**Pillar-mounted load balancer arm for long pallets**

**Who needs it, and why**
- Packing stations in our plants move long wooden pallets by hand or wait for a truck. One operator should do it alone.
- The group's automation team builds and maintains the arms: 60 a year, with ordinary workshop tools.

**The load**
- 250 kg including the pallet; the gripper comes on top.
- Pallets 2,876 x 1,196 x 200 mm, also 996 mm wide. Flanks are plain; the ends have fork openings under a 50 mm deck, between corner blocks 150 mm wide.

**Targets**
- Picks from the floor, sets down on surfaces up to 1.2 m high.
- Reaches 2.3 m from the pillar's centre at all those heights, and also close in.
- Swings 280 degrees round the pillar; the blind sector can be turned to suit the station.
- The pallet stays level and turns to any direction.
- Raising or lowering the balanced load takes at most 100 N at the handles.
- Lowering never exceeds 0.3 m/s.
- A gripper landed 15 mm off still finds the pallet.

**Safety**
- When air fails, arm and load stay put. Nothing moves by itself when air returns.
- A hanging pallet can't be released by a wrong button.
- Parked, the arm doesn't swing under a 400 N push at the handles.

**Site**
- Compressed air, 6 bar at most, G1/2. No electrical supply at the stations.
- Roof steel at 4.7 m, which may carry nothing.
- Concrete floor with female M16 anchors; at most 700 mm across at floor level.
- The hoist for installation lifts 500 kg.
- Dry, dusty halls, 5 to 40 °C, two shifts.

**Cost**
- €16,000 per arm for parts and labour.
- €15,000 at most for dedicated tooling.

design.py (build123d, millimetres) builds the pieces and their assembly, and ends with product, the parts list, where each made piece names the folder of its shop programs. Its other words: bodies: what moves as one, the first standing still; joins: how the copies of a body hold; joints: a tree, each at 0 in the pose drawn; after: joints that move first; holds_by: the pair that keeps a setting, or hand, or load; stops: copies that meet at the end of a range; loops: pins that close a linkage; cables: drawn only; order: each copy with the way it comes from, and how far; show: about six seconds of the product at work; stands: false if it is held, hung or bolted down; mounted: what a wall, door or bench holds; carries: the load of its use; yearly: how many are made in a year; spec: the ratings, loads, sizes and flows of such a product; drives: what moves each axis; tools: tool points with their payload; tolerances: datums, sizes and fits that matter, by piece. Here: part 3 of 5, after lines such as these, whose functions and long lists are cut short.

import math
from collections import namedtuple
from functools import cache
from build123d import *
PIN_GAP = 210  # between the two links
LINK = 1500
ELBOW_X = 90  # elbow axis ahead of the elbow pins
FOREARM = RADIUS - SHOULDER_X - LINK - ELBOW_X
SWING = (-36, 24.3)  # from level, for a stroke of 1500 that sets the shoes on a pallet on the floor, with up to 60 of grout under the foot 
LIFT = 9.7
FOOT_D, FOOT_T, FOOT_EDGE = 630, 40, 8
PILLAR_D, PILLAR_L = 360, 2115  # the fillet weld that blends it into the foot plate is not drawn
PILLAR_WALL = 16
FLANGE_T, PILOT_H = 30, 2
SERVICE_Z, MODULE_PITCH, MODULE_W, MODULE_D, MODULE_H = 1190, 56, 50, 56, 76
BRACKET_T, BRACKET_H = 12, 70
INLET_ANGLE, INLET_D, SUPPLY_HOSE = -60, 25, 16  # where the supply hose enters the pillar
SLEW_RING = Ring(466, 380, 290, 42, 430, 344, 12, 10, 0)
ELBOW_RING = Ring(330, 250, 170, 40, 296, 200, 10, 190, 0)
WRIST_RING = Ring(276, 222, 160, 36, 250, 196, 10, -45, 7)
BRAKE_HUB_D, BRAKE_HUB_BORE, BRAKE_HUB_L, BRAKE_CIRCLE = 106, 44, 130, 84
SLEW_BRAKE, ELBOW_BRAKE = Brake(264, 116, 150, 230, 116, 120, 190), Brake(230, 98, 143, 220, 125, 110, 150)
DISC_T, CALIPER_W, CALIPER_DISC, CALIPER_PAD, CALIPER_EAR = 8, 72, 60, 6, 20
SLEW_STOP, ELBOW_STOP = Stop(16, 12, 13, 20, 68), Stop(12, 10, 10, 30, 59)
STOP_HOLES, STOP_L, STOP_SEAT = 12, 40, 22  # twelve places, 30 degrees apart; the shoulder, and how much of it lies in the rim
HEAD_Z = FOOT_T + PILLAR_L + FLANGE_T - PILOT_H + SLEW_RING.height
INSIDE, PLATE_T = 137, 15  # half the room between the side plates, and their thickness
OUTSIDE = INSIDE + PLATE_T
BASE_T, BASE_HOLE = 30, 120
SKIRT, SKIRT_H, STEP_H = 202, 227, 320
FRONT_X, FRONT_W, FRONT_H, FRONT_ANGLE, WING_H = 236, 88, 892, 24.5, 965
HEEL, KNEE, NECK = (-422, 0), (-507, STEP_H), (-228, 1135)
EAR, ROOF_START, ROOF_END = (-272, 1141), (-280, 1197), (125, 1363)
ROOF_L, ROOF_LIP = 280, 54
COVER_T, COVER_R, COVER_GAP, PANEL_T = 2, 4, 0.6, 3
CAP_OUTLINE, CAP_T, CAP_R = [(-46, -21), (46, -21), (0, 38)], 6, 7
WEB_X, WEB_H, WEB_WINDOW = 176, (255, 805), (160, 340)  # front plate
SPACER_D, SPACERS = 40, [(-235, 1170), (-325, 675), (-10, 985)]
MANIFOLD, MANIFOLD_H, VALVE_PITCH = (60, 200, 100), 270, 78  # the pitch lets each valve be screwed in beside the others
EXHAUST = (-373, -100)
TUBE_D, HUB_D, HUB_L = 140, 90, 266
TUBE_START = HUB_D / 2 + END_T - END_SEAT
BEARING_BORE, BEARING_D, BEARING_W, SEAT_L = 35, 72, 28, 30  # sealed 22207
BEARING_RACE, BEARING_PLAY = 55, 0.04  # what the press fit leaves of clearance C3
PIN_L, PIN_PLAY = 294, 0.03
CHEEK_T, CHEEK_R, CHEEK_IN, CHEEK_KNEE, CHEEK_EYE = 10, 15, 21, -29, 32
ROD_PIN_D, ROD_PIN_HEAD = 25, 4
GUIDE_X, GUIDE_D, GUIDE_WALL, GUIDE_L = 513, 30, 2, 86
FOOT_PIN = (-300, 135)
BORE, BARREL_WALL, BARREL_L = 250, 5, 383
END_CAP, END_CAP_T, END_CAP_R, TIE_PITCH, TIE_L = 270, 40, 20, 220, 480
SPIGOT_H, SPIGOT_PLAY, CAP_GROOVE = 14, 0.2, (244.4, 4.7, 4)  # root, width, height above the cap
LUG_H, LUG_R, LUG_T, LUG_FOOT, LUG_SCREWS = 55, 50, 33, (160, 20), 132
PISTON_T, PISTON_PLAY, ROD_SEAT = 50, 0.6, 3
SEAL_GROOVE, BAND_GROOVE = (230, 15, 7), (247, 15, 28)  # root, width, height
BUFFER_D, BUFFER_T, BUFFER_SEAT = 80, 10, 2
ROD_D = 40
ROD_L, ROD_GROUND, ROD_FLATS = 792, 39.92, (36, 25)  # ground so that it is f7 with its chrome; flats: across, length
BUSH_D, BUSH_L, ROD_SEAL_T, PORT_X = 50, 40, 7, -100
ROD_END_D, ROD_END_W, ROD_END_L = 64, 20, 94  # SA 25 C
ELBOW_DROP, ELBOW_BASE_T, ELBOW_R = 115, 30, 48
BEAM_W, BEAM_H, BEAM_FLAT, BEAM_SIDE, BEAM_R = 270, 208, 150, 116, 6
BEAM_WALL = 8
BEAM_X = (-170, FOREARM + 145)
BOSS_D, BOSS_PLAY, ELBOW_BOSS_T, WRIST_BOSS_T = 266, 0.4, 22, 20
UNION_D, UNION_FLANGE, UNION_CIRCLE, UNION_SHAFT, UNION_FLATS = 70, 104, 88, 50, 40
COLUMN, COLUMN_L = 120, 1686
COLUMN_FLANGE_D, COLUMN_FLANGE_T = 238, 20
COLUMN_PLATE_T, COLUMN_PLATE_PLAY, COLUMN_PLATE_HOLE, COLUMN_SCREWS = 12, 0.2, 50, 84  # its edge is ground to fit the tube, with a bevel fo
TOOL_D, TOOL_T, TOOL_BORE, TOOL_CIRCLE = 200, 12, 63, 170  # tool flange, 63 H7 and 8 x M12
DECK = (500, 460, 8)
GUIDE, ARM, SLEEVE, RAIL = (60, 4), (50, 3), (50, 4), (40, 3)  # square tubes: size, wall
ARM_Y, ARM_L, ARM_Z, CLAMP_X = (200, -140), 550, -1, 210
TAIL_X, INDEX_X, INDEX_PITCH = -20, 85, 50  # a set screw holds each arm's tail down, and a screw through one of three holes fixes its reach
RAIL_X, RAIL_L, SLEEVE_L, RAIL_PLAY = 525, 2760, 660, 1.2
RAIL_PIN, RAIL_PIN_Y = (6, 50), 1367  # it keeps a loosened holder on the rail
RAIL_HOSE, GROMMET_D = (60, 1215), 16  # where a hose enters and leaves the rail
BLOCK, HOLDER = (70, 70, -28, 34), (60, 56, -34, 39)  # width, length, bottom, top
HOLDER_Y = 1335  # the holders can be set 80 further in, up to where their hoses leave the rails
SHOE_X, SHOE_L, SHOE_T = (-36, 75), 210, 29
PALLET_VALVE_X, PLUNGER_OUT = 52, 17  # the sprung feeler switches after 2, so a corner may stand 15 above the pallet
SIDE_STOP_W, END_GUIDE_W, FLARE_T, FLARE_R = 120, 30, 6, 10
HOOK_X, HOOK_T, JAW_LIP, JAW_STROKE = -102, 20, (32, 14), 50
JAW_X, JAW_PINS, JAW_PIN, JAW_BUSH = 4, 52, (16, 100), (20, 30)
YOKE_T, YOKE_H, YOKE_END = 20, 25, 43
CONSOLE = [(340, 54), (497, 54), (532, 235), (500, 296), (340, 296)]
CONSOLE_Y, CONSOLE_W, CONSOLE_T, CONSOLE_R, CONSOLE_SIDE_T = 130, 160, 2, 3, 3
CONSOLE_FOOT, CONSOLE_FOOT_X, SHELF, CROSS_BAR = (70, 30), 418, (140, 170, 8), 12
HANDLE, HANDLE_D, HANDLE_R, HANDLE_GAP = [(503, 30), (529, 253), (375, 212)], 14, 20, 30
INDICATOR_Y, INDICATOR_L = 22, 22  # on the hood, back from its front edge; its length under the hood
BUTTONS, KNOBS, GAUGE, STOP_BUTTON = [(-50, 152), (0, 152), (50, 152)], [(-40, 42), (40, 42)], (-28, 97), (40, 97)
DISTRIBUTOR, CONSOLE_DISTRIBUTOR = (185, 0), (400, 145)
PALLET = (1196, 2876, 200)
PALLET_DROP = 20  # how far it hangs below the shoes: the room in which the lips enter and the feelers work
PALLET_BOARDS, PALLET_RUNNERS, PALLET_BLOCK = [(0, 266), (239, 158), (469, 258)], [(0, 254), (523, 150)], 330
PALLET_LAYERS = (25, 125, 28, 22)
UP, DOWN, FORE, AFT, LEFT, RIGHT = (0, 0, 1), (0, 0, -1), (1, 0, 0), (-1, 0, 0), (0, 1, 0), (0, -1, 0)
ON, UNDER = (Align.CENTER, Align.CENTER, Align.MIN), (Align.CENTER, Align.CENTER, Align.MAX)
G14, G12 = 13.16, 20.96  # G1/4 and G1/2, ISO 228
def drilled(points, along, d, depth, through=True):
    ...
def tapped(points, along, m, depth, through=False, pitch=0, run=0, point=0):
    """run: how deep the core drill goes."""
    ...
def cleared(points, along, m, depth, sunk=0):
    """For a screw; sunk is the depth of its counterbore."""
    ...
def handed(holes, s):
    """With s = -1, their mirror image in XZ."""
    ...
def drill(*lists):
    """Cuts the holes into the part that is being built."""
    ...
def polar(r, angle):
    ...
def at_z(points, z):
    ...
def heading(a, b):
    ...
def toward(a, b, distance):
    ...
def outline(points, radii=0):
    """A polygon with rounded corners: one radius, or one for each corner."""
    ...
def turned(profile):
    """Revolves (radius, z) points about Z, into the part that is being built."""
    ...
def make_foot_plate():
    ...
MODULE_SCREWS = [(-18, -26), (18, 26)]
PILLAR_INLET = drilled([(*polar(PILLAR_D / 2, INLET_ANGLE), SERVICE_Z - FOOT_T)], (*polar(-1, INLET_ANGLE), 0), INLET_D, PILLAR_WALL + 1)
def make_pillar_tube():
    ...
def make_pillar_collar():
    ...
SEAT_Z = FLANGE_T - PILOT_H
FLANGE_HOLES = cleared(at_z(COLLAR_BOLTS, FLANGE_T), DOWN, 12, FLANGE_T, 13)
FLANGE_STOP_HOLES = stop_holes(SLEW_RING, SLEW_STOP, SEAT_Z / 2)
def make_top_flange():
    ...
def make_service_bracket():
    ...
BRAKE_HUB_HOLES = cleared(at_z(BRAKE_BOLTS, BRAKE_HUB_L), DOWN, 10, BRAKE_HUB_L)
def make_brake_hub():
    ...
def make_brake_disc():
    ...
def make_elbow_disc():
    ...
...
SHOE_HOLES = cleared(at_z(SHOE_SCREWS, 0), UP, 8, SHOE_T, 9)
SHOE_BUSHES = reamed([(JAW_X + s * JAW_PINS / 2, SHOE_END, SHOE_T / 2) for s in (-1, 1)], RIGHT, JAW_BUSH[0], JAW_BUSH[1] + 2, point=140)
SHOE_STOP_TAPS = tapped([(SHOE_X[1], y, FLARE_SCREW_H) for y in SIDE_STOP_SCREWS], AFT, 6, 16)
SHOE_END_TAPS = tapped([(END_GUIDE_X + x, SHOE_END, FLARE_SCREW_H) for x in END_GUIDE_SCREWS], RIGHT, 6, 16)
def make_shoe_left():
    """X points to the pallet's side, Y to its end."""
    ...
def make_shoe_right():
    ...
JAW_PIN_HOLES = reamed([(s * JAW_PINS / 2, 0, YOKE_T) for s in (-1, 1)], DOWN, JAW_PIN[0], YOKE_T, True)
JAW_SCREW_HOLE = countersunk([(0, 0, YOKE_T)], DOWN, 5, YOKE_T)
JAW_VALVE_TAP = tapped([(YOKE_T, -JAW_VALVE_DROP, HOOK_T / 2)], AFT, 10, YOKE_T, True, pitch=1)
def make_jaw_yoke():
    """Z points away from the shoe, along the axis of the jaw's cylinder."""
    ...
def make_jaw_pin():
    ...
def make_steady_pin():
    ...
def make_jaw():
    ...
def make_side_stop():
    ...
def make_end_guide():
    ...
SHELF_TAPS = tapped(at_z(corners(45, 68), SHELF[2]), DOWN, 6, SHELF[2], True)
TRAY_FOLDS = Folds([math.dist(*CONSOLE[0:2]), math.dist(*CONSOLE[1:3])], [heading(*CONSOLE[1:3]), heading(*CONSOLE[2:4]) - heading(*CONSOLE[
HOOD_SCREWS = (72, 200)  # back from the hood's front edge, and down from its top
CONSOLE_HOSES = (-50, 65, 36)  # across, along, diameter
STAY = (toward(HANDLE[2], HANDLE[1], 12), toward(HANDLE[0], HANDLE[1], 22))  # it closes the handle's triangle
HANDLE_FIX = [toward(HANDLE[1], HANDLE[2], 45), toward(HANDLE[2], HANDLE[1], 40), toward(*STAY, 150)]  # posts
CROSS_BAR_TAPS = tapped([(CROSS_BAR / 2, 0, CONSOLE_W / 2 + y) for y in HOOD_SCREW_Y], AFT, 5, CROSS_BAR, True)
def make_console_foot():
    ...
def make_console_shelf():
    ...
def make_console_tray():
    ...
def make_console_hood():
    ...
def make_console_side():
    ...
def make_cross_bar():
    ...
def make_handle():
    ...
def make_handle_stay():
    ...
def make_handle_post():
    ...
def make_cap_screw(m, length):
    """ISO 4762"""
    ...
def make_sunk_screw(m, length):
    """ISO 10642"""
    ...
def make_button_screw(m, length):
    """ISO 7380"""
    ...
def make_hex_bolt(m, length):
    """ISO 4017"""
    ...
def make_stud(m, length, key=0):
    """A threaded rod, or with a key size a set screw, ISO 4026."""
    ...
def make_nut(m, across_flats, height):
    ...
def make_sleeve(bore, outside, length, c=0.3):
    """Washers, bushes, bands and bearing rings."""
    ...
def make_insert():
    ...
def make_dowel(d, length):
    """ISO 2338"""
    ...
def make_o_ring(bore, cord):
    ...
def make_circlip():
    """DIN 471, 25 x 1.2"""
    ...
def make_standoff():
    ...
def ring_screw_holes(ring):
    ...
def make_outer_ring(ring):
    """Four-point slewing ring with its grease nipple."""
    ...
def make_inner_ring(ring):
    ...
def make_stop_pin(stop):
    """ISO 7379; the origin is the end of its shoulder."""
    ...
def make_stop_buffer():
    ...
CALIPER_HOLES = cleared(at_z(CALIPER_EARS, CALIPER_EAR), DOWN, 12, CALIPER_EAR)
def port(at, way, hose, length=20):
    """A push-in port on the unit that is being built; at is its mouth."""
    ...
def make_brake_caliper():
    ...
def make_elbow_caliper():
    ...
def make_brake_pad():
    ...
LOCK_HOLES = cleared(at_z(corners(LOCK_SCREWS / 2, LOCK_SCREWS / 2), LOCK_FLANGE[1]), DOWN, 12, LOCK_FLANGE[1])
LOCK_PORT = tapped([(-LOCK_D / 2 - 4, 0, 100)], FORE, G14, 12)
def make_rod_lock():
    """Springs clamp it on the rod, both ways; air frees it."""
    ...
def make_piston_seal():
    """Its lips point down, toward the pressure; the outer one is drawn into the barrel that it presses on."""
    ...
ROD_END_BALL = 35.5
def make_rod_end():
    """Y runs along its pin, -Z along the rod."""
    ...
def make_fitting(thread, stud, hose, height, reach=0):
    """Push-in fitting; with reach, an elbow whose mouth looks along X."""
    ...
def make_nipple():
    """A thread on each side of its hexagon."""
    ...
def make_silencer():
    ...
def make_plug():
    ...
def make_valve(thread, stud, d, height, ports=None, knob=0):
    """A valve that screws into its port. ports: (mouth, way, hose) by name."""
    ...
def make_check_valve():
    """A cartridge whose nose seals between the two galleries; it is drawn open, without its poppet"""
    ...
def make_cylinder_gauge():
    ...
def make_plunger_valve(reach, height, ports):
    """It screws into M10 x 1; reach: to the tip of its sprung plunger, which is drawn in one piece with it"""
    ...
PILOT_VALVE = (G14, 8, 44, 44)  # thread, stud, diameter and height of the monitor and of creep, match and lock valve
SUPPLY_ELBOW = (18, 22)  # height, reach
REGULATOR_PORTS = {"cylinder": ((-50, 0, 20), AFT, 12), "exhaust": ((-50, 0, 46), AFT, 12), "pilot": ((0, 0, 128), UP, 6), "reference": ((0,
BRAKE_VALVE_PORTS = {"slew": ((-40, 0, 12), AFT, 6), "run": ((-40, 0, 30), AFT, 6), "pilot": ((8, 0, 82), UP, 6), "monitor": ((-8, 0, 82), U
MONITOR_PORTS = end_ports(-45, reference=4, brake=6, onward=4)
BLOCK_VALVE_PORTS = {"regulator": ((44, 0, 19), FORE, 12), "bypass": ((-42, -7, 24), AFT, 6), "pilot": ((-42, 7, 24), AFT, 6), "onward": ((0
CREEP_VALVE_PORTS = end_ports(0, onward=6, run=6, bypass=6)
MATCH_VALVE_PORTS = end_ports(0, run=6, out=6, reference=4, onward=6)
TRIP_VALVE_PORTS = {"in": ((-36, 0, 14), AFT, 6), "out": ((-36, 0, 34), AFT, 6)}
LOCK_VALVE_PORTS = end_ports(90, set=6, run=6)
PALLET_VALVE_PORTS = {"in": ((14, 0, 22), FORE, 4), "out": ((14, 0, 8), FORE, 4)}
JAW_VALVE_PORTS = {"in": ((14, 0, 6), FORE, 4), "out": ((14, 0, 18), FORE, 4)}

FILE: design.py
MODULE_HOLES = cleared(at_z(MODULE_SCREWS, MODULE_D), DOWN, 5, MODULE_D)
MODULE_PORTS = [h for s in (-1, 1) for h in tapped([(s * MODULE_W / 2, 0, MODULE_D / 2)], (-s, 0, 0), G12, 16, run=16)]


def make_service_module(top, bowl, gauge=False):
    """Y is up, Z away from the pillar. top, bowl: (diameter, how far from the ports' axis)."""
    with BuildPart() as part:
        Box(MODULE_W, MODULE_H, MODULE_D, align=ON)
        fillet(part.edges().filter_by(Axis.X), 5)
        for (d, reach), way in ((top, LEFT), (bowl, RIGHT)):
            with Locations(Plane((0, 0, MODULE_D / 2), z_dir=way)):
                Cylinder(d / 2, reach - 22, align=ON)
                Cylinder(d / 2 - 4, reach, align=ON)
        if gauge:
            with Locations((0, 0, MODULE_D)):
                Cylinder(20, 14, align=ON)
        drill(MODULE_HOLES, MODULE_PORTS, drilled([(-MODULE_W / 2, 0, MODULE_D / 2)], FORE, 14, MODULE_W))
    return part.part


def make_grommet(hole, length):
    r = hole / 2
    with BuildPart() as part:
        turned([(r - 2, 2), (r + 2, 2), (r + 2, 0), (r, 0), (r, 0.5 - length), (r - 0.5, -length), (r - 2, -length)])
    return part.part


UNION_H, UNION_COLLAR, UNION_DROP = 90, 58, WRIST_RING.height - WEB_Z + COLUMN_FLANGE_T - 2
UNION_HOLES = cleared(at_z(UNION_SCREWS, -8), UP, 6, 8)
HOSE_PITCH, LANES = 7.1, {-1: 6, 0: 8, 1: 6}  # the hoses of pilot, supply and brake
UNION_PORTS = [(-UNION_D / 2 + 0.5, 0, z) for z in (30, 50, 70)]


def make_union_stator():
    with BuildPart() as part:
        turned([(UNION_SHAFT / 2 + 0.05, -8), (UNION_FLANGE / 2, -8), (UNION_FLANGE / 2, 0), (UNION_D / 2, 0), (UNION_D / 2, UNION_H - 2), (UNION_D / 2 - 2, UNION_H), (0, UNION_H), (0, UNION_H - 10),
                (UNION_COLLAR / 2 + 0.05, UNION_H - 10), (UNION_COLLAR / 2 + 0.05, UNION_H - 16.1), (UNION_SHAFT / 2 + 0.05, UNION_H - 16.1)])
        drill(UNION_HOLES, *(drilled([(-UNION_D / 2, *UNION_PORTS[lane + 1][1:])], FORE, d + 0.4, 8) for lane, d in LANES.items()))
    return part.part


def make_union_rotor():
    with BuildPart() as part:
        turned([(0, -UNION_DROP), (UNION_SHAFT / 2 - 1, -UNION_DROP), (UNION_SHAFT / 2, 1 - UNION_DROP), (UNION_SHAFT / 2, UNION_H - 16), (UNION_COLLAR / 2, UNION_H - 16), (UNION_COLLAR / 2, UNION_H - 10), (0, UNION_H - 10)])
        with Locations(*[(0, s * (UNION_FLATS / 2 + 5), -UNION_DROP) for s in (-1, 1)]):
            Box(UNION_SHAFT, 10, COLUMN_FLANGE_T + 4, align=ON, mode=Mode.SUBTRACT)
        drill(*(drilled([(0, 12 * lane, -UNION_DROP)], UP, d + 0.4, 10) for lane, d in LANES.items()))
    return part.part


def make_clamp_lever():
    """The origin is the tip of its M8 stud."""
    with BuildPart() as part:
        turned([(0, 0), (3.4, 0), (4, 0.6), (4, 25), (8, 25), (9, 32), (9, 41), (7, 43), (0, 43)])
        with BuildSketch(Plane.XZ):
            add(outline([(0, 31), (85, 37), (85, 44), (0, 42)], [0, 3, 3, 0]))
        extrude(amount=5.5, both=True)
    return part.part


def make_rail_plug():
    with BuildPart() as part:
        with BuildSketch():
            RectangleRounded(RAIL[0], RAIL[0], 2 * RAIL[1])
        extrude(amount=4)
        with BuildSketch():
            RectangleRounded(RAIL[0] - 2 * RAIL[1], RAIL[0] - 2 * RAIL[1], RAIL[1])
            RectangleRounded(RAIL[0] - 2 * RAIL[1] - 4, RAIL[0] - 2 * RAIL[1] - 4, 1, mode=Mode.SUBTRACT)
        extrude(amount=-8)
    return part.part


def make_jaw_cylinder():
    """Screw-in cartridge; a spring draws the rod in. The origin is its front face."""
    with BuildPart() as part:
        turned([(4.05, 0), (10, 0), (10, -14), (9, -14), (9, -CARTRIDGE_L), (1.5, -CARTRIDGE_L), (1.5, 3 - CARTRIDGE_L), (8, 3 - CARTRIDGE_L), (8, 10 - CARTRIDGE_L + JAW_STROKE), (4.05, 10 - CARTRIDGE_L + JAW_STROKE)])
    return part.part


def make_jaw_piston():
    with BuildPart() as part:
        turned([(0, 4 - CARTRIDGE_L), (7.95, 4 - CARTRIDGE_L), (7.95, 10 - CARTRIDGE_L), (4, 10 - CARTRIDGE_L), (4, 0), (2.5, 0), (2.5, -13), (0, -13)])
    return part.part


DISTRIBUTOR_H = 20
DISTRIBUTOR_HOLES = cleared(at_z(DISTRIBUTOR_SCREWS, -DISTRIBUTOR_H), UP, 5, DISTRIBUTOR_H)
DISTRIBUTOR_PORTS = [(way * 40, s * 14, -DISTRIBUTOR_H / 2) for way in (1, -1) for s in (-way, way)]


DISTRIBUTOR_SIDE = ((0, 34, -DISTRIBUTOR_H / 2), LEFT, 4)
DISTRIBUTOR_INLET = ((0, -31, -30), DOWN, 8)


def make_distributor():
    with BuildPart() as part:
        Box(56, 44, DISTRIBUTOR_H, align=UNDER)
        for mouth in DISTRIBUTOR_PORTS:
            port(mouth, (mouth[0], 0, 0), 4, 14)
        port(*DISTRIBUTOR_SIDE, 14)
        drill(DISTRIBUTOR_HOLES)
    return part.part


def make_console_distributor():
    """With an elbow for the 8 hose."""
    with BuildPart() as part:
        add(make_distributor())
        port(*DISTRIBUTOR_INLET, 28)
        port((0, -22, -DISTRIBUTOR_H / 2), LEFT, 6, 9)
    return part.part


START_VALVE_PORTS = {name: ((14 * k - 14, 34, -DISTRIBUTOR_H / 2), LEFT, 4) for k, name in enumerate(("start", "button", "in"))}
START_VALVE_PORTS |= {"out": ((-40, 0, -DISTRIBUTOR_H / 2), AFT, 6), "jaws": ((40, 0, -DISTRIBUTOR_H / 2), FORE, 4)}


def make_start_valve():
    """It stands on the console's distributor."""
    with BuildPart() as part:
        Box(56, 44, DISTRIBUTOR_H, align=UNDER)
        for mouth, way, hose in START_VALVE_PORTS.values():
            port(mouth, way, hose, 14)
        drill(DISTRIBUTOR_HOLES)
    return part.part


LOAD_VALVE_H = 25
LOAD_VALVE_HOLES = cleared(at_z(DISTRIBUTOR_SCREWS, -LOAD_VALVE_H), UP, 5, LOAD_VALVE_H)
LOAD_VALVE_PORTS = {name: (12 * k - 18, y, -LOAD_VALVE_H) for y, row in ((-14, ("in", "loaded", "empty", "indicator")), (14, ("grip", "set", "reset", "out"))) for k, name in enumerate(row)}


def make_load_valve():
    """It stands on the start valve."""
    with BuildPart() as part:
        Box(56, 44, LOAD_VALVE_H, align=UNDER)
        drill(LOAD_VALVE_HOLES, drilled(LOAD_VALVE_PORTS.values(), UP, 4.4, 10))
    return part.part


UNIT_L = 45
Unit = namedtuple("Unit", "at bezel head ports")  # bezel: (diameter, height); head: (radius, z) points from the bezel's top to the axis; ports: their hoses
BUTTON_HEAD, KNOB_HEAD = [(11, 7), (11, 11), (0, 11)], [(12, 4), (11, 22), (0, 22)]
GRIP_BUTTON = Unit(BUTTONS[0], (30, 7), BUTTON_HEAD, {"in": 4, "out": 4})
LOAD_SELECTOR = Unit(BUTTONS[1], (30, 7), [(10, 7), (9, 18), (0, 18)], {"reset": 4, "pilot": 4, "empty": 4, "out": 6, "in": 4})
BRAKE_BUTTON = Unit(BUTTONS[2], (30, 7), BUTTON_HEAD, {"in": 4, "out": 4})
LOAD_KNOB = Unit(KNOBS[0], (30, 4), KNOB_HEAD, {"in": 4, "gauge": 4, "out": 4})
EMPTY_KNOB = Unit(KNOBS[1], (30, 4), KNOB_HEAD, {"in": 4, "lower": 4, "out": 4})
LOAD_GAUGE = Unit(GAUGE, (52, 14), [(21, 14), (21, 11), (0, 11)], {"in": 4})
STOP_VALVE = Unit(STOP_BUTTON, (30, 6), [(9, 6), (9, 14), (18, 15), (17, 21), (0, 24)], {"in": 4, "out": 4})


def unit_port(unit, name):
    return (*polar(9 - unit.ports[name] / 2, 360 * list(unit.ports).index(name) / len(unit.ports)), -UNIT_L)


def make_panel_unit(unit):
    """A valve or gauge for a 22.5 hole."""
    d, h = unit.bezel
    with BuildPart() as part:
        turned([(0, -UNIT_L), (10, -UNIT_L), (10, -12), (11, -12), (11, 0), (d / 2, 0), (d / 2, h - 1), (d / 2 - 1, h), *unit.head])
        drill(*(drilled([unit_port(unit, name)], UP, hose + 0.4, 10) for name, hose in unit.ports.items()))
    return part.part


def make_indicator():
    """A domed pressure indicator for a 22.5 hole."""
    with BuildPart() as part:
        turned([(0, -INDICATOR_L), (10, -INDICATOR_L), (10, -12), (11, -12), (11, 0), (14, 0), (14, 3), (11, 4), (11, 13), (0, 13)])
        fillet(part.edges().sort_by(Axis.Z)[-1], 8)
        drill(drilled([(0, 0, -INDICATOR_L)], UP, 4.4, 10))
    return part.part


def make_pallet():
    """The workpiece; z = 0 is its deck."""
    width, length, height = PALLET
    sole, block, bearer, board = PALLET_LAYERS
    rows = [(k * (length - PALLET_BLOCK) / 2) for k in (-1, 0, 1)]
    with BuildPart() as part:
        for x, w in PALLET_BOARDS:
            with Locations(*[(s * x, 0, 0) for s in {-1 if x else 1, 1}]):
                Box(w, length, board, align=UNDER)
        with Locations(*[(0, y, -board) for y in rows]):
            Box(width, PALLET_BLOCK, bearer, align=UNDER)
        for x, w in PALLET_RUNNERS:
            with Locations(*[(s * x, 0, -height) for s in {-1 if x else 1, 1}]):
                Box(w, length, sole, align=ON)
                with Locations(*[(0, y, sole) for y in rows]):
                    Box(w, PALLET_BLOCK, block, align=ON)
    return part.part


# ================================================================ where everything stands
def facing(at, z, x=None):
    return Plane(at, x_dir=x, z_dir=z).location


def right(y):
    """For a plate drawn in (x, height) on the -y side."""
    return facing((0, -y, 0), RIGHT, FORE)


def left(y):
    """For its mirror image."""
    return facing((0, y, 0), RIGHT, FORE)


def flipped(holes):
    return [h._replace(at=(*h.at[:2], -h.at[2]), along=(*h.along[:2], -h.along[2])) for h in holes]


def seats(place, holes, lift=0):
    """Where the screws in these holes bear; lift: the thickness of what lies on top."""
    return [place * facing(Vector(h.at) + Vector(h.along) * (h.sunk - lift), -Vector(h.along)) for h in holes]


def pair(frame, y, holes, lift=0):
    return seats(frame * right(y), holes, lift) + seats(frame * left(y), flipped(holes), lift)


def both_ends(frame, y):
    """Two places on a pin's axis, each looking outward, with Y up."""
    return [frame * facing((0, -y, 0), RIGHT, FORE), frame * facing((0, y, 0), LEFT, AFT)]


def upright(point):
    return Pos(point[0], 0, point[1])


FLANGE = Pos(0, 0, FOOT_T + PILLAR_L)
SLEW = FLANGE * Pos(0, 0, SEAT_Z)
SERVICE = facing((0, -PILLAR_D / 2, SERVICE_Z), RIGHT, FORE)
MODULES = [SERVICE * Pos(k * MODULE_PITCH, 0, BRACKET_T) for k in (-1, 0, 1)]
OUTLET = MODULES[2] * facing((MODULE_W / 2, 0, MODULE_D / 2), FORE, DOWN)
HEAD = Pos(0, 0, HEAD_Z)
BARS = [HEAD * Pos(0, s * BAR_Y, BASE_T) for s in (-1, 1)]
WEB = HEAD * facing((WEB_X, 0, 0), FORE, LEFT)
VALVE_PLATE = HEAD * Pos(WEB_X - MANIFOLD[0], 0, MANIFOLD_H)
VALVES = [VALVE_PLATE * Pos(h.at) for h in MANIFOLD_PORTS]
PLATE_FITTINGS = [VALVE_PLATE * facing(h.at, -Vector(h.along), way) for h, way in zip(MANIFOLD_ENDS, (DOWN, UP, UP))]
CHECK_VALVE = VALVE_PLATE * facing(CHECK_PORT[0].at, DOWN, FORE)
MONITOR = VALVE_PLATE * facing(MONITOR_PORT[0].at, AFT, UP)
FRONT_FACE = HEAD * facing((FRONT_X, 0, 0), FORE, LEFT)
UPPER, LOWER = (HEAD * upright(p) * Rot(0, -LIFT, 0) for p in SHOULDER_PINS)
HOSE_GUIDE = UPPER * Pos(GUIDE_X, 0, 8 - TUBE_D / 2 - GUIDE_L)
LINK_END = polar(LINK, LIFT)
ELBOW = HEAD * upright(SHOULDER_PINS[1]) * upright(LINK_END)
ELBOW_BASE = ELBOW * Pos(ELBOW_X, 0, -ELBOW_DROP - ELBOW_BASE_T)
ELBOW_SEAT = ELBOW_BASE * Pos(0, 0, -ELBOW_RING.height)
BEAM = ELBOW_SEAT * Pos(0, 0, -ELBOW_BOSS_T - BEAM_H / 2)
WRIST_SEAT = BEAM * Pos(FOREARM, 0, -BEAM_H / 2 - WRIST_BOSS_T) * Rot(180, 0, 0)
UNION = WRIST_SEAT * Pos(0, 0, WEB_Z) * Rot(180, 0, 0)
COLUMN_TOP = WRIST_SEAT * Rot(180, 0, 0) * Pos(0, 0, -WRIST_RING.height - COLUMN_FLANGE_T)
TOOL = COLUMN_TOP * Pos(0, 0, -COLUMN_L - TOOL_T)
GRIPPER = TOOL * Pos(0, 0, -DECK[2] - GUIDE[0] / 2)
DECK_PLACE = TOOL * Pos(0, 0, -DECK[2])
SIDES = [GRIPPER, GRIPPER * Rot(0, 0, 180)]
CORNERS = [(side * Pos(RAIL_X, s * HOLDER_Y, 0), s) for side in SIDES for s in (-1, 1)]
SHOE_Z, RAIL_Z = ARM_Z + HOLDER[2] - SHOE_T, ARM_Z - RAIL_PLAY / 2
HOLDERS = [c * facing((0, 0, ARM_Z), LEFT, AFT) for c, _ in CORNERS]
SHOES = [c * Pos(0, 0, SHOE_Z) for c, _ in CORNERS]
HANDS = [(shoe, s) for shoe, (_, s) in zip(SHOES, CORNERS)]
JAWS = [shoe * facing((JAW_X, s * SHOE_END, SHOE_T / 2), (0, s, 0), FORE) for shoe, s in HANDS]
HOOKS = [shoe * facing((HOOK_X - s * HOOK_T / 2, s * SHOE_END, 0), (s, 0, 0), (0, s, 0)) for shoe, s in HANDS]
JAW_FITTINGS = [shoe * facing((SHOE_X[0], s * JAW_PORT_Y, SHOE_T / 2), AFT, (0, -s, 0)) for shoe, s in HANDS]
JAW_VALVES = [hook * facing(JAW_VALVE_TAP[0].at, FORE, LEFT) for hook in HOOKS]
PALLET_VALVES = [shoe * facing((PALLET_VALVE_X, 0, SHOE_T), UP, (0, -s, 0)) for shoe, s in HANDS]
SIDE_STOPS = [shoe * facing((SHOE_X[1], 0, SHOE_T), FORE, RIGHT) for shoe in SHOES]
END_GUIDES = [shoe * facing((END_GUIDE_X, s * SHOE_END, SHOE_T), (0, s, 0), (s, 0, 0)) for shoe, s in HANDS]
PALLET_PLACE = GRIPPER * Pos(0, 0, SHOE_Z - PALLET_DROP)
CYLINDER = HEAD * upright(FOOT_PIN) * Rot(0, 90 - heading(FOOT_PIN, rod_pin(LIFT)), 0)
REAR_CAP = CYLINDER * Pos(0, 0, BARREL_Z)
FRONT_CAP = CYLINDER * Pos(0, 0, BARREL_Z + BARREL_L) * Rot(180, 0, 0)
BLOCK_VALVE = REAR_CAP * facing(CAP_PORT[0].at, DOWN, FORE)
CYLINDER_GAUGE, CREEP_VALVE, MATCH_VALVE, BLEED_VALVE = (REAR_CAP * facing(h.at, AFT, UP) for h in CAP_VALVE_PORTS)
ROD_LOCK = FRONT_CAP * facing((0, 0, -END_CAP_T), DOWN, FORE)
LOCK_VALVE = ROD_LOCK * facing(LOCK_PORT[0].at, AFT, UP)
TRIP_VALVE = FRONT_CAP * facing(TRIP_PORT[0].at, DOWN, FORE)
PISTON = CYLINDER * Pos(0, 0, PISTON_LOW + cylinder_length(LIFT) - cylinder_length(SWING[0]))
ROD = PISTON * Pos(0, 0, PISTON_T - ROD_SEAT)
ROD_EYE = CYLINDER * Pos(0, 0, cylinder_length(LIFT))
LUGS = [CYLINDER * facing((0, s * (HUB_L / 2 - LUG_T), 0), (0, s, 0), (-s, 0, 0)) for s in (-1, 1)]
PINS = [HEAD * upright(p) for p in SHOULDER_PINS] + [ELBOW * Pos(0, 0, PIN_GAP), ELBOW, HEAD * upright(FOOT_PIN)]
BRAKES = [FLANGE * Pos(0, 0, FLANGE_T), ELBOW_BASE * Rot(180, 0, 0)]
CALIPERS = [HEAD * Pos(0, 0, BASE_T), BEAM * Pos(0, 0, BEAM_H / 2 - BEAM_WALL) * Rot(180, 0, 0)]
STOP_BLOCKS = [FLANGE * Pos(0, 0, SEAT_Z / 2 - SLEW_STOP.pin_z), ELBOW_SEAT * Pos(0, 0, -ELBOW_BOSS_T / 2 - ELBOW_STOP.pin_z) * Rot(0, 0, 180)]
BEAM_ENDS = [BEAM * facing((BEAM_X[0], 0, 0), AFT, RIGHT), BEAM * facing((BEAM_X[1], 0, 0), FORE, LEFT)]
TRAY = GRIPPER * facing((CONSOLE[0][0], CONSOLE_Y, CONSOLE[0][1]), UP, RIGHT)
CONSOLE_BASE = GRIPPER * Pos(CONSOLE_FOOT_X, ARM_Y[0], ARM_Z + ARM[0] / 2)
SHELF_PLACE = GRIPPER * Pos(CONSOLE_FOOT_X, CONSOLE_Y, CONSOLE[0][1] - SHELF[2])
CROSS_BARS = [GRIPPER * facing((CONSOLE[3][0] - HOOD_SCREWS[0], CONSOLE_Y - CONSOLE_W / 2, CONSOLE[3][1] - CONSOLE_T - CROSS_BAR / 2), LEFT, UP),
              GRIPPER * facing((CONSOLE[4][0] + CONSOLE_T + CROSS_BAR / 2, CONSOLE_Y - CONSOLE_W / 2, CONSOLE[4][1] - HOOD_SCREWS[1]), LEFT, AFT)]
HOOD = GRIPPER * facing((CONSOLE[3][0], CONSOLE_Y, CONSOLE[3][1]), DOWN, RIGHT)
INDICATOR = HOOD * facing((0, INDICATOR_Y, 0), DOWN, FORE)
CONSOLE_MID = GRIPPER * Pos(0, CONSOLE_Y, 0)
CONSOLE_OUT = CONSOLE_W / 2 + CONSOLE_SIDE_T
DISTRIBUTORS = [DECK_PLACE * Pos(*DISTRIBUTOR), GRIPPER * facing((*CONSOLE_DISTRIBUTOR, CONSOLE[0][1] + CONSOLE_T), DOWN, LEFT)]
START_VALVE = DISTRIBUTORS[1] * Pos(0, 0, -DISTRIBUTOR_H)
LOAD_VALVE = START_VALVE * Pos(0, 0, -DISTRIBUTOR_H)


def on_panel(points):
    return [TRAY * TRAY_FOLDS.place(1) * facing((-y, TRAY_FOLDS.y(1, s), 0), DOWN, FORE) for y, s in points]


def unit_place(unit):
    return on_panel([unit.at])[0]


def on_shoes(holes, lift=0):
    return [p for shoe, s in HANDS for p in seats(shoe, handed(holes, s), lift)]


def on_handles(y):
    return [p for s in (0, 1) for point in HANDLE_FIX for p in [both_ends(CONSOLE_MID * upright(point), y)[s]]]


AT = {
    "Module screw": [p for m in MODULES for p in seats(m, MODULE_HOLES)],
    "Module nipple": [SERVICE * facing((s * MODULE_PITCH / 2, 0, BRACKET_T + MODULE_D / 2), (s, 0, 0)) for s in (-1, 1)],
    "Flange screw": seats(FLANGE, FLANGE_HOLES),
    "Slew outer screw": seats(SLEW, ring_screw_holes(SLEW_RING)),
    "Slew inner screw": seats(HEAD, BASE_RING_HOLES),
    "Slew stop pin": seats(FLANGE, [FLANGE_STOP_HOLES[0], FLANGE_STOP_HOLES[STOP_HOLES - 1]], -STOP_SEAT),
    "Elbow stop pin": seats(ELBOW_SEAT, ELBOW_STOP_HOLES[STOP_HOLES // 2 - 1:STOP_HOLES // 2 + 1], -STOP_SEAT),
    "Slew buffer": seats(STOP_BLOCKS[0], stop_block_holes(SLEW_RING, SLEW_STOP)[2:]),
    "Elbow buffer": seats(STOP_BLOCKS[1], stop_block_holes(ELBOW_RING, ELBOW_STOP)[2:]),
    "Dog screw": seats(HEAD, BASE_DOG_HOLES) + seats(ELBOW_BASE, ELBOW_DOG_HOLES),
    "Disc screw": [p for b in BRAKES for p in seats(b, BRAKE_HUB_HOLES, DISC_T)],
    **{name: [c * Pos(brake.pad, 0, z) for z in (CALIPER_DISC - CALIPER_PAD, CALIPER_DISC + DISC_T)] for name, c, brake in zip(("Brake pad", "Elbow pad"), CALIPERS, (SLEW_BRAKE, ELBOW_BRAKE))},
    "Slew caliper screw": seats(CALIPERS[0], CALIPER_HOLES),
    "Elbow caliper screw": seats(BEAM, BEAM_CALIPER_HOLES),
    "Bar dowel": seats(HEAD, BASE_DOWELS, -15),
    "Bar screw": [p for b in BARS for p in seats(b, BAR_HOLES)],
    "Side plate dowel": pair(HEAD, INSIDE, PLATE_DOWELS, -PLATE_T),
    "Side plate screw": pair(HEAD, INSIDE, PLATE_BAR_HOLES),
    "Front plate screw": pair(HEAD, INSIDE, PLATE_WEB_HOLES),
    "Frame spacer": [HEAD * upright(p) * left(INSIDE) for p in SPACERS],
    "Spacer screw": pair(HEAD, INSIDE, PLATE_SPACER_HOLES),
    "Valve plate screw": seats(VALVE_PLATE, MANIFOLD_HOLES),
    "Standoff": seats(WEB, WEB_TAPS[:len(FRONT_SCREWS)]),
    "Side cover screw": pair(HEAD, INSIDE, PLATE_COVER_TAPS, COVER_T),
    "Skirt screw": seats(HEAD, BASE_EDGE_TAPS, COVER_T),
    "Rear cover screw": pair(HEAD, INSIDE, PLATE_REAR_TAPS + PLATE_ROOF_TAPS, COVER_T),
    "Side panel screw": pair(HEAD, INSIDE, PLATE_PANEL_TAPS, PANEL_T),
    "Front panel screw": [FRONT_FACE * Pos(*p, COVER_T + PANEL_T) for p in FRONT_SCREWS],
    "Pivot pin": [p * left(PIN_L / 2) for p in PINS],
    "Bearing": [p for pin in PINS for p in both_ends(pin, HUB_L / 2 - SEAT_L)],
    "Bearing shim": [p for pin in PINS for p in both_ends(pin, HUB_L / 2 - SEAT_L + BEARING_W)],
    "Pivot cap": [p * Rot(0, 0, a) for pin, a in zip(PINS, (0, 180)) for p in both_ends(pin, OUTSIDE)],
    "Pin washer": [p for pin in PINS[2:] for p in both_ends(pin, OUTSIDE)],
    "Pivot cap screw": [p for pin in PINS[:2] for p in both_ends(pin, OUTSIDE + CAP_T)],
    "Link hub": [link * Pos(x, 0, 0) * Rot(90, 0, 0) for link in (UPPER, LOWER) for x in (0, LINK)],
    "End disc": [link * facing((x, 0, 0), way, DOWN) for link in (UPPER, LOWER) for x, way in ((TUBE_START, AFT), (LINK - TUBE_START, FORE))],
    "Rod boss": both_ends(ROD_EYE, CHEEK_IN - ROD_BOSS_L),
    "Rod lock screw": seats(ROD_LOCK, LOCK_HOLES),
    "Lug screw": [p for lug in LUGS for p in seats(lug, LUG_HOLES)],
    "Tie rod": [REAR_CAP * Pos(*p, TIE_L - END_CAP_T + 7) for p in TIE_RODS],

    "Tie rod washer": seats(FRONT_CAP, FRONT_CAP_HOLES),
    "Tie rod nut": seats(FRONT_CAP, FRONT_CAP_HOLES, 3),
    "Cap seal": [cap * Pos(0, 0, CAP_GROOVE[2] + CAP_GROOVE[1] / 2) for cap in (REAR_CAP, FRONT_CAP)],
    "Buffer": [cap * Pos(0, 0, SPIGOT_H - BUFFER_SEAT) for cap in (REAR_CAP, FRONT_CAP)],
    "Cheek screw": pair(ELBOW, INSIDE, CHEEK_HOLES),
    "Cheek dowel": seats(ELBOW_BASE, ELBOW_DOWELS, -20),
    "Elbow inner screw": seats(ELBOW_BASE, ELBOW_RING_HOLES),
    "Elbow outer screw": seats(ELBOW_SEAT, ring_screw_holes(ELBOW_RING)),
    "Wrist outer screw": seats(WRIST_SEAT, ring_screw_holes(WRIST_RING)),
    "Wrist inner screw": seats(COLUMN_TOP, COLUMN_RING_HOLES),
    "Column screw": seats(COLUMN_TOP, COLUMN_HOLES),
    "Union screw": seats(UNION, UNION_HOLES),
    "Hatch screw": seats(BEAM, BEAM_HATCH_TAPS, COVER_T),
    "Forearm cover screw": seats(BEAM, BEAM_TRIM_TAPS, COVER_T),
    "Beam screw": seats(BEAM, BEAM_SPARE_TAPS),
    "End cap screw": seats(BEAM, BEAM_NOSE_HOLES),
    "End cap insert": seats(BEAM, BEAM_NOSE_HOLES, -BEAM_WALL - 0.3),
    "End plate": [end * NOSE_MOUTH.inverse() for end in BEAM_ENDS],
    "Tool screw": seats(TOOL, TOOL_TAPS, DECK[2]),
    "Arm guide": [side * facing((-DECK[0] / 2, y, 0), FORE, LEFT) for side in SIDES for y in ARM_Y],
    "Gripper arm": [side * facing((ARM_TAIL, y, ARM_Z), FORE, LEFT) for side in SIDES for y in ARM_Y],
    "Rail sleeve": [side * facing((RAIL_X, -SLEEVE_L / 2, ARM_Z), LEFT, AFT) for side in SIDES],
    "Rail block": [side * facing((RAIL_X, s * (SLEEVE_L + BLOCK[1]) / 2, ARM_Z), LEFT, AFT) for side in SIDES for s in (-1, 1)],
    "Rail bolt": [side * Pos(RAIL_X, s * (SLEEVE_L + BLOCK[1]) / 2, RAIL_Z + RAIL[0] / 2 + 30) for side in SIDES for s in (-1, 1)],
    "Rail nut": [side * Pos(RAIL_X, s * (SLEEVE_L + BLOCK[1]) / 2, ARM_Z + BLOCK[3]) for side in SIDES for s in (-1, 1)],
    "Rail": [side * facing((RAIL_X, -RAIL_L / 2, RAIL_Z), LEFT, AFT) for side in SIDES],
    "Rail plug": [side * facing((RAIL_X, s * RAIL_L / 2, RAIL_Z), (0, s, 0), FORE) for side in SIDES for s in (-1, 1)],
    "Clamp lever": [c * Pos(0, 0, RAIL_Z + RAIL[0] / 2) for c, _ in CORNERS] + [side * Pos(CLAMP_X, ARM_Y[0], ARM_Z + ARM[0] / 2) for side in SIDES],
    "Arm set screw": [side * Pos(TAIL_X, y, ARM_Z + ARM[0] / 2 + 16) for side in SIDES for y in ARM_Y],
    "Arm index screw": seats(DECK_PLACE, DECK_INDEX_TAPS),
    "Shoe screw": [p for shoe in SHOES for p in seats(shoe, SHOE_HOLES)],
    "Jaw bush": on_shoes(SHOE_BUSHES, -JAW_BUSH[1]),
    **{name: [jaw * Pos(*h.at[:2], YOKE_T - JAW_PIN[1]) for jaw in JAWS] for name, h in zip(("Jaw pin", "Steady pin"), JAW_PIN_HOLES)},
    "Side stop screw": on_shoes(SHOE_STOP_TAPS, FLARE_T),
    "Jaw screw": [p for jaw in JAWS for p in seats(jaw, JAW_SCREW_HOLE)],
    "End guide screw": on_shoes(SHOE_END_TAPS, FLARE_T),
    "Distributor screw": seats(DISTRIBUTORS[0], DISTRIBUTOR_HOLES),
    "Console distributor screw": seats(LOAD_VALVE, LOAD_VALVE_HOLES),
    "Console screw": seats(SHELF_PLACE, SHELF_TAPS, CONSOLE_T),
    "Console side": [CONSOLE_MID * right(CONSOLE_W / 2), CONSOLE_MID * left(CONSOLE_OUT)],
    "Hood screw": [p for bar in CROSS_BARS for p in seats(bar, CROSS_BAR_TAPS, CONSOLE_T)],
    "Handle": [CONSOLE_MID * place(CONSOLE_OUT + HANDLE_GAP + HANDLE_D / 2) for place in (right, left)],
    "Handle post": on_handles(CONSOLE_OUT),
    "Handle screw": [p * Rot(180, 0, 0) for p in on_handles(CONSOLE_W / 2)],
    "Panel nut": [p * Pos(0, 0, -CONSOLE_T) * Rot(180, 0, 0) for p in [*on_panel([*BUTTONS, *KNOBS, GAUGE, STOP_BUTTON]), INDICATOR]],
}
AT["Pin washer screw"] = AT["Pin washer"]
AT["Rail pin"] = [p for place in AT["Rail"] for p in seats(place, RAIL_PIN_HOLES, -(RAIL[0] + RAIL_PIN[1]) / 2)]
AT["Handle stay"] = [p * Pos(*STAY[0]) * Rot(0, 0, heading(*STAY)) for p in AT["Handle"]]
AT["Rail grommet"] = [p for tube, holes in (("Rail sleeve", SLEEVE_HOLES), ("Rail", RAIL_OUTLETS)) for place in AT[tube] for p in seats(place, holes)]


def at(places, piece):
    """A copy of the piece at each of the places, or at those listed under that name."""
    return [place * piece for place in (AT[places] if isinstance(places, str) else places)]


if __name__ == "__main__":
    assembly = Compound(children=[
        Location() * make_foot_plate(),  # Foot plate-1
        Pos(0, 0, FOOT_T) * make_pillar_tube(),  # Pillar tube-1
        FLANGE * make_pillar_collar(),  # Pillar collar-1
        FLANGE * make_top_flange(),  # Top flange-1
        *at("Flange screw", make_cap_screw(12, 45)),  # Flange screw
        Pos(0, 0, FOOT_T) * facing(PILLAR_INLET[0].at, -Vector(PILLAR_INLET[0].along)) * make_grommet(INLET_D, PILLAR_WALL),  # Pillar grommet-1
        SERVICE * make_service_bracket(),  # Service bracket-1
        MODULES[0] * make_service_module((38, 115), (34, 140)),  # Shut-off valve-1
        MODULES[1] * make_service_module((46, 150), (48, 145), gauge=True),  # Filter regulator-1
        MODULES[2] * make_service_module((40, 148), (48, 145)),  # Mist separator-1
        *at("Module nipple", make_nipple()),  # Module nipple
        *at("Module screw", make_cap_screw(5, 65)),  # Module screw
        MODULES[0] * facing((-MODULE_W / 2, 0, MODULE_D / 2), AFT) * make_fitting(G12, 12, SUPPLY_HOSE, 30),  # Inlet fitting-1
        OUTLET * make_fitting(G12, 12, SUPPLY_HOSE, *SUPPLY_ELBOW),  # Outlet fitting-1
        SLEW * make_outer_ring(SLEW_RING),  # Slew outer ring-1
        SLEW * make_inner_ring(SLEW_RING),  # Slew inner ring-1
        *at("Slew outer screw", make_cap_screw(12, 50)),  # Slew outer screw
        *at("Slew inner screw", make_cap_screw(12, 40)),  # Slew inner screw
        STOP_BLOCKS[0] * make_slew_stop(),  # Slew stop-1
        *at("Slew stop pin", make_stop_pin(SLEW_STOP)),  # Slew stop pin
        *at("Slew buffer", make_stop_buffer()),  # Slew buffer
        HEAD * Pos(-dog_x(SLEW_RING), 0, 0) * make_slew_dog(),  # Slew dog-1
        STOP_BLOCKS[1] * make_elbow_stop(),  # Elbow stop-1
        *at("Elbow stop pin", make_stop_pin(ELBOW_STOP)),  # Elbow stop pin
        *at("Elbow buffer", make_stop_buffer()),  # Elbow buffer
        ELBOW_BASE * Pos(dog_x(ELBOW_RING), 0, 0) * make_elbow_dog(),  # Elbow dog-1
        *at("Dog screw", make_cap_screw(12, 35)),  # Dog screw
        *at(BRAKES, make_brake_hub()),  # Brake hub
        BRAKES[0] * Pos(0, 0, BRAKE_HUB_L) * make_brake_disc(),  # Brake disc-1
        BRAKES[1] * Pos(0, 0, BRAKE_HUB_L) * make_elbow_disc(),  # Elbow disc-1
        *at("Disc screw", make_cap_screw(10, 160)),  # Disc screw
        CALIPERS[0] * make_brake_caliper(),  # Brake caliper-1
        CALIPERS[1] * make_elbow_caliper(),  # Elbow caliper-1
        *at("Brake pad", make_brake_pad()),  # Brake pad
        *at("Elbow pad", make_brake_pad()),  # Elbow pad
        *at("Slew caliper screw", make_cap_screw(12, 45)),  # Slew caliper screw
        *at("Elbow caliper screw", make_sunk_screw(10, 25)),  # Elbow caliper screw
        HEAD * make_base_plate(),  # Base plate-1
        *at(BARS, make_foot_bar()),  # Foot bar
        *at("Bar dowel", make_dowel(10, 30)),  # Bar dowel
        *at("Bar screw", make_cap_screw(12, 60)),  # Bar screw
        HEAD * right(INSIDE) * make_side_plate_right(),  # Side plate right-1
        HEAD * left(INSIDE) * make_side_plate_left(),  # Side plate left-1
        *at("Side plate dowel", make_dowel(12, 35)),  # Side plate dowel
        *at("Side plate screw", make_cap_screw(12, 40)),  # Side plate screw
        WEB * make_front_plate(),  # Front plate-1
        *at("Front plate screw", make_sunk_screw(8, 30)),  # Front plate screw
        *at("Frame spacer", make_frame_spacer()),  # Frame spacer
        *at("Spacer screw", make_sunk_screw(12, 35)),  # Spacer screw
        VALVE_PLATE * make_valve_plate(),  # Valve plate-1
        *at("Valve plate screw", make_cap_screw(6, 50)),  # Valve plate screw
        VALVES[0] * make_valve(G14, 8, 32, 50, knob=24),  # Relief valve-1
        VALVES[1] * make_valve(G12, 12, 66, 110, REGULATOR_PORTS),  # Precision regulator-1
        VALVES[2] * make_valve(G14, 8, 44, 64, BRAKE_VALVE_PORTS),  # Brake valve-1
        PLATE_FITTINGS[0] * make_fitting(G12, 12, SUPPLY_HOSE, *SUPPLY_ELBOW),  # Supply fitting-1
        PLATE_FITTINGS[1] * make_fitting(G14, 9, 8, 14, 18),  # Branch fitting-1
        PLATE_FITTINGS[2] * make_plug(),  # Gallery plug-1
        CHECK_VALVE * make_check_valve(),  # Check valve-1
        MONITOR * make_valve(*PILOT_VALVE, MONITOR_PORTS),  # Supply monitor-1
        HEAD * Pos(*EXHAUST, BASE_T) * make_fitting(G14, 9, 12, 16, 20),  # Exhaust fitting-1
        HEAD * facing((*EXHAUST, 0), DOWN) * make_silencer(),  # Silencer-1
        *at("Standoff", make_standoff()),  # Standoff
        HEAD * right(SKIRT) * make_side_cover_right(),  # Side cover right-1
        HEAD * left(SKIRT) * make_side_cover_left(),  # Side cover left-1
        FRONT_FACE * Rot(0, 0, 90) * Pos(0, -FRONT_MIDDLE, 0) * FRONT_FOLDS.place(1).inverse() * make_front_cover(),  # Front cover-1
        HEAD * upright(HEEL) * Rot(0, -heading(HEEL, KNEE), 0) * Rot(0, 0, -90) * make_rear_cover(),  # Rear cover-1
        HEAD * upright(toward(ROOF_START, ROOF_END, ROOF_L)) * Rot(0, -heading(ROOF_START, ROOF_END), 0) * Rot(0, 0, 90) * make_roof(),  # Roof-1
        *at([HEAD * right(OUTSIDE), HEAD * left(OUTSIDE + PANEL_T)], make_large_panel()),  # Large panel
        *at([HEAD * right(OUTSIDE), HEAD * left(OUTSIDE + PANEL_T)], make_small_panel()),  # Small panel
        FRONT_FACE * Pos(0, 0, COVER_T) * make_front_panel(),  # Front panel-1
        *at("Side cover screw", make_button_screw(5, 12)),  # Side cover screw
        *at("Skirt screw", make_button_screw(5, 12)),  # Skirt screw
        *at("Rear cover screw", make_button_screw(5, 12)),  # Rear cover screw
        *at("Side panel screw", make_button_screw(5, 12)),  # Side panel screw
        *at("Front panel screw", make_button_screw(5, 16)),  # Front panel screw
        *at("Pivot pin", make_pivot_pin()),  # Pivot pin
        *at("Bearing", make_sleeve(BEARING_RACE, BEARING_D, BEARING_W, 1)),  # Bearing outer ring
        *at("Bearing", make_sleeve(BEARING_BORE, BEARING_RACE - BEARING_PLAY, BEARING_W, 1)),  # Bearing inner ring
        *at("Bearing shim", make_bearing_shim()),  # Bearing shim
        *at("Pivot cap", make_pivot_cap()),  # Pivot cap
        *at("Pivot cap screw", make_sunk_screw(8, 30)),  # Pivot cap screw
        *at("Pin washer", make_pin_washer()),  # Pin washer
        *at("Pin washer screw", make_sunk_screw(8, 25)),  # Pin washer screw
        UPPER * make_upper_tube(),  # Upper tube-1
        LOWER * make_lower_tube(),  # Lower tube-1
        *at("End disc", make_end_disc()),  # End disc
        *at("Link hub", make_link_hub()),  # Link hub
        UPPER * right(CHEEK_IN) * make_lever_cheek_right(),  # Lever cheek right-1
        UPPER * left(CHEEK_IN) * make_lever_cheek_left(),  # Lever cheek left-1
        HOSE_GUIDE * make_hose_guide(),  # Hose guide-1
        HOSE_GUIDE * Rot(180, 0, 0) * make_grommet(GUIDE_D - 2 * GUIDE_WALL, GUIDE_L + 4),  # Guide liner-1
        ROD_EYE * right(CHEEK_IN + CHEEK_T) * make_rod_pin(),  # Rod pin-1
        ROD_EYE * right(CHEEK_IN + CHEEK_T - ROD_PIN_GRIP - 1.25) * make_circlip(),  # Circlip-1
        *at("Rod boss", make_rod_boss()),  # Rod boss
        REAR_CAP * make_rear_cap(),  # Rear cap-1
        *at("Cap seal", make_o_ring(244, 3.5)),  # Cap seal
        *at(LUGS, make_cylinder_lug()),  # Cylinder lug
        *at("Lug screw", make_cap_screw(12, 40)),  # Lug screw
        BLOCK_VALVE * make_valve(G12, 13, 48, 52, BLOCK_VALVE_PORTS),  # Blocking valve-1
        CYLINDER_GAUGE * make_cylinder_gauge(),  # Cylinder gauge-1
        CREEP_VALVE * make_valve(*PILOT_VALVE, CREEP_VALVE_PORTS),  # Creep valve-1
        MATCH_VALVE * make_valve(*PILOT_VALVE, MATCH_VALVE_PORTS),  # Match valve-1
        BLEED_VALVE * make_valve(G14, 8, 26, 30, knob=20),  # Bleed valve-1
        REAR_CAP * make_barrel(),  # Barrel-1
        FRONT_CAP * make_front_cap(),  # Front cap-1
        FRONT_CAP * facing(CAP_PORT[0].at, DOWN) * make_valve(G12, 13, 32, 44),  # Cushion valve-1
        FRONT_CAP * Pos(0, 0, ROD_SEAL_T - END_CAP_T) * make_sleeve(ROD_D, BUSH_D, BUSH_L),  # Rod bush-1
        FRONT_CAP * Pos(0, 0, -END_CAP_T) * make_sleeve(ROD_GROUND, BUSH_D, ROD_SEAL_T),  # Rod seal-1
        ROD_LOCK * make_rod_lock(),  # Rod lock-1
        *at("Rod lock screw", make_cap_screw(12, 45)),  # Rod lock screw
        LOCK_VALVE * make_valve(*PILOT_VALVE, LOCK_VALVE_PORTS),  # Lock valve-1
        TRIP_VALVE * make_valve(G14, 8, 36, 64, TRIP_VALVE_PORTS),  # Trip valve-1
        *at("Buffer", make_sleeve(50, BUFFER_D, BUFFER_T, 1)),  # Buffer
        *at("Tie rod", make_stud(16, TIE_L)),  # Tie rod
        *at("Tie rod washer", make_sleeve(17, 30, 3)),  # Tie rod washer
        *at("Tie rod nut", make_nut(16, 24, 14.8)),  # Tie rod nut
        PISTON * make_piston(),  # Piston-1
        PISTON * Pos(0, 0, SEAL_GROOVE[2] + 1) * make_piston_seal(),  # Piston seal-1
        PISTON * Pos(0, 0, BAND_GROOVE[2] + 0.1) * make_sleeve(BAND_GROOVE[0], BORE - 0.1, BAND_GROOVE[1] - 0.2),  # Guide band-1
        ROD * Pos(0, 0, 34) * make_stud(20, 60),  # Piston stud-1
        ROD * make_piston_rod(),  # Piston rod-1
        ROD * Pos(0, 0, ROD_L) * make_nut(24, 36, 12),  # Lock nut-1
        ROD_EYE * make_rod_end(),  # Rod end-1
        ROD_EYE * left(ROD_END_W / 2) * make_sleeve(ROD_PIN_D, ROD_END_BALL, ROD_END_W),  # Rod end ball-1
        ELBOW * right(INSIDE) * make_elbow_cheek_right(),  # Elbow cheek right-1
        ELBOW * left(INSIDE) * make_elbow_cheek_left(),  # Elbow cheek left-1
        ELBOW_BASE * make_elbow_base(),  # Elbow base-1
        *at("Cheek screw", make_sunk_screw(10, 35)),  # Cheek screw
        *at("Cheek dowel", make_dowel(12, 35)),  # Cheek dowel
        ELBOW_SEAT * make_outer_ring(ELBOW_RING),  # Elbow outer ring-1
        ELBOW_SEAT * make_inner_ring(ELBOW_RING),  # Elbow inner ring-1
        *at("Elbow inner screw", make_cap_screw(10, 40)),  # Elbow inner screw
        *at("Elbow outer screw", make_cap_screw(10, 45)),  # Elbow outer screw
        BEAM * make_forearm_beam(),  # Forearm beam-1
        ELBOW_SEAT * make_elbow_boss(),  # Elbow boss-1
        WRIST_SEAT * make_wrist_boss(),  # Wrist boss-1
        BEAM * Pos(0, 0, -BEAM_H / 2 - COVER_T) * make_hatch(),  # Hatch-1
        *at("Hatch screw", make_button_screw(5, 10)),  # Hatch screw
        BEAM * right(BEAM_W / 2) * make_forearm_cover_right(),  # Forearm cover right-1
        BEAM * left(BEAM_W / 2) * make_forearm_cover_left(),  # Forearm cover left-1
        *at("Forearm cover screw", make_button_screw(5, 10)),  # Forearm cover screw
        *at("Beam screw", make_button_screw(5, 10)),  # Beam screw
        *at("End plate", make_end_cap()),  # End cap
        *at("End plate", make_end_plate()),  # End plate
        *at("End cap insert", make_insert()),  # End cap insert
        *at("End cap screw", make_button_screw(5, 16)),  # End cap screw
        WRIST_SEAT * make_outer_ring(WRIST_RING),  # Wrist outer ring-1
        WRIST_SEAT * make_inner_ring(WRIST_RING),  # Wrist inner ring-1
        *at("Wrist outer screw", make_cap_screw(10, 40)),  # Wrist outer screw
        *at("Wrist inner screw", make_cap_screw(10, 30)),  # Wrist inner screw
        UNION * make_union_stator(),  # Union stator-1
        UNION * make_union_rotor(),  # Union rotor-1
        *at("Union screw", make_cap_screw(6, 20)),  # Union screw
        COLUMN_TOP * make_column_flange(),  # Column flange-1
        *at("Column screw", make_cap_screw(12, 20)),  # Column screw
        COLUMN_TOP * Pos(0, 0, -COLUMN_PLATE_T) * make_column_plate(),  # Column plate-1
        TOOL * Pos(0, 0, TOOL_T) * make_column_tube(),  # Column tube-1
        TOOL * make_tool_flange(),  # Tool flange-1
        DECK_PLACE * make_gripper_deck(),  # Gripper deck-1
        *at("Tool screw", make_cap_screw(12, 20)),  # Tool screw
        *at("Arm guide", make_arm_guide()),  # Arm guide
        *at("Gripper arm", make_gripper_arm()),  # Gripper arm
        *at("Rail sleeve", make_rail_sleeve()),  # Rail sleeve
        *at("Rail block", make_rail_block()),  # Rail block
        *at("Rail bolt", make_hex_bolt(10, 30)),  # Rail bolt
        *at("Rail nut", make_nut(10, 16, 8.4)),  # Rail nut
        *at("Rail", make_rail()),  # Rail
        *at("Rail pin", make_sleeve(3.6, *RAIL_PIN)),  # Rail pin

        *at("Rail plug", make_rail_plug()),  # Rail plug
        *at("Rail grommet", make_grommet(GROMMET_D, 8)),  # Rail grommet
        *at(HOLDERS, make_corner_holder()),  # Corner holder
        *at("Clamp lever", make_clamp_lever()),  # Clamp lever
        *at("Arm set screw", make_stud(8, 16, 4)),  # Arm set screw
        *at("Arm index screw", make_cap_screw(10, 20)),  # Arm index screw
        *at(SHOES[0::2], make_shoe_right()),  # Shoe right
        *at(SHOES[1::2], make_shoe_left()),  # Shoe left
        *at("Shoe screw", make_cap_screw(8, 30)),  # Shoe screw
        *at(JAWS, make_jaw_cylinder()),  # Jaw cylinder
        *at(JAWS, make_jaw_piston()),  # Jaw piston
        *at(JAW_FITTINGS, make_fitting(5, 4, 4, 10, 10)),  # Jaw fitting
        *at(JAW_VALVES, make_plunger_valve(YOKE_T + HOLDER_Y + SHOE_END - PALLET[1] / 2, 26, JAW_VALVE_PORTS)),  # Jaw valve
        *at(PALLET_VALVES, make_plunger_valve(SHOE_T + PLUNGER_OUT, 38, PALLET_VALVE_PORTS)),  # Pallet valve
        *at(HOOKS, make_jaw()),  # Jaw
        *at(JAWS, make_jaw_yoke()),  # Jaw yoke
        *at("Jaw bush", make_sleeve(JAW_PIN[0], *JAW_BUSH)),  # Jaw bush
        *at("Jaw pin", make_jaw_pin()),  # Jaw pin
        *at("Steady pin", make_steady_pin()),  # Steady pin
        *at("Jaw screw", make_sunk_screw(5, 30)),  # Jaw screw
        *at(SIDE_STOPS, make_side_stop()),  # Side stop
        *at("Side stop screw", make_button_screw(6, 20)),  # Side stop screw
        *at(END_GUIDES, make_end_guide()),  # End guide
        *at("End guide screw", make_button_screw(6, 20)),  # End guide screw
        DISTRIBUTORS[0] * make_distributor(),  # Distributor-1
        *at("Distributor screw", make_cap_screw(5, 25)),  # Distributor screw
        DISTRIBUTORS[1] * make_console_distributor(),  # Console distributor-1
        START_VALVE * make_start_valve(),  # Start valve-1
        LOAD_VALVE * make_load_valve(),  # Load valve-1
        *at("Console distributor screw", make_cap_screw(5, 75)),  # Console distributor screw
        CONSOLE_BASE * make_console_foot(),  # Console foot-1
        SHELF_PLACE * make_console_shelf(),  # Console shelf-1
        TRAY * make_console_tray(),  # Console tray-1
        TRAY * Pos(-CONSOLE_HOSES[0], CONSOLE_HOSES[1], CONSOLE_T) * make_grommet(CONSOLE_HOSES[2], 4),  # Console grommet-1
        *at("Console side", make_console_side()),  # Console side
        *at(CROSS_BARS, make_cross_bar()),  # Cross bar
        HOOD * make_console_hood(),  # Console hood-1
        INDICATOR * make_indicator(),  # Hook indicator-1
        *at("Console screw", make_cap_screw(6, 10)),  # Console screw
        *at("Hood screw", make_button_screw(5, 12)),  # Hood screw
        *at("Handle", make_handle()),  # Handle
        *at("Handle stay", make_handle_stay()),  # Handle stay
        *at("Handle post", make_handle_post()),  # Handle post
        *at("Handle screw", make_cap_screw(6, 12)),  # Handle screw
        unit_place(GRIP_BUTTON) * make_panel_unit(GRIP_BUTTON),  # Grip button-1
        unit_place(LOAD_SELECTOR) * make_panel_unit(LOAD_SELECTOR),  # Load selector-1
        unit_place(BRAKE_BUTTON) * make_panel_unit(BRAKE_BUTTON),  # Brake button-1
        unit_place(LOAD_KNOB) * make_panel_unit(LOAD_KNOB),  # Load regulator-1
        unit_place(EMPTY_KNOB) * make_panel_unit(EMPTY_KNOB),  # Empty regulator-1
        unit_place(LOAD_GAUGE) * make_panel_unit(LOAD_GAUGE),  # Gauge-1
        unit_place(STOP_VALVE) * make_panel_unit(STOP_VALVE),  # Stop valve-1
        *at("Panel nut", make_nut(22, 27, 5)),  # Panel nut
        PALLET_PLACE * make_pallet(),  # Pallet-1
    ])


# ================================================================ the product
def made(name, material, finish, **more):
    return {name: {"folder": name.lower().replace(" ", "_"), "material": material, "finish": finish, **more}}


def bought(what, *names, **more):
    return {name: {"bought": what, **more} for name in names}
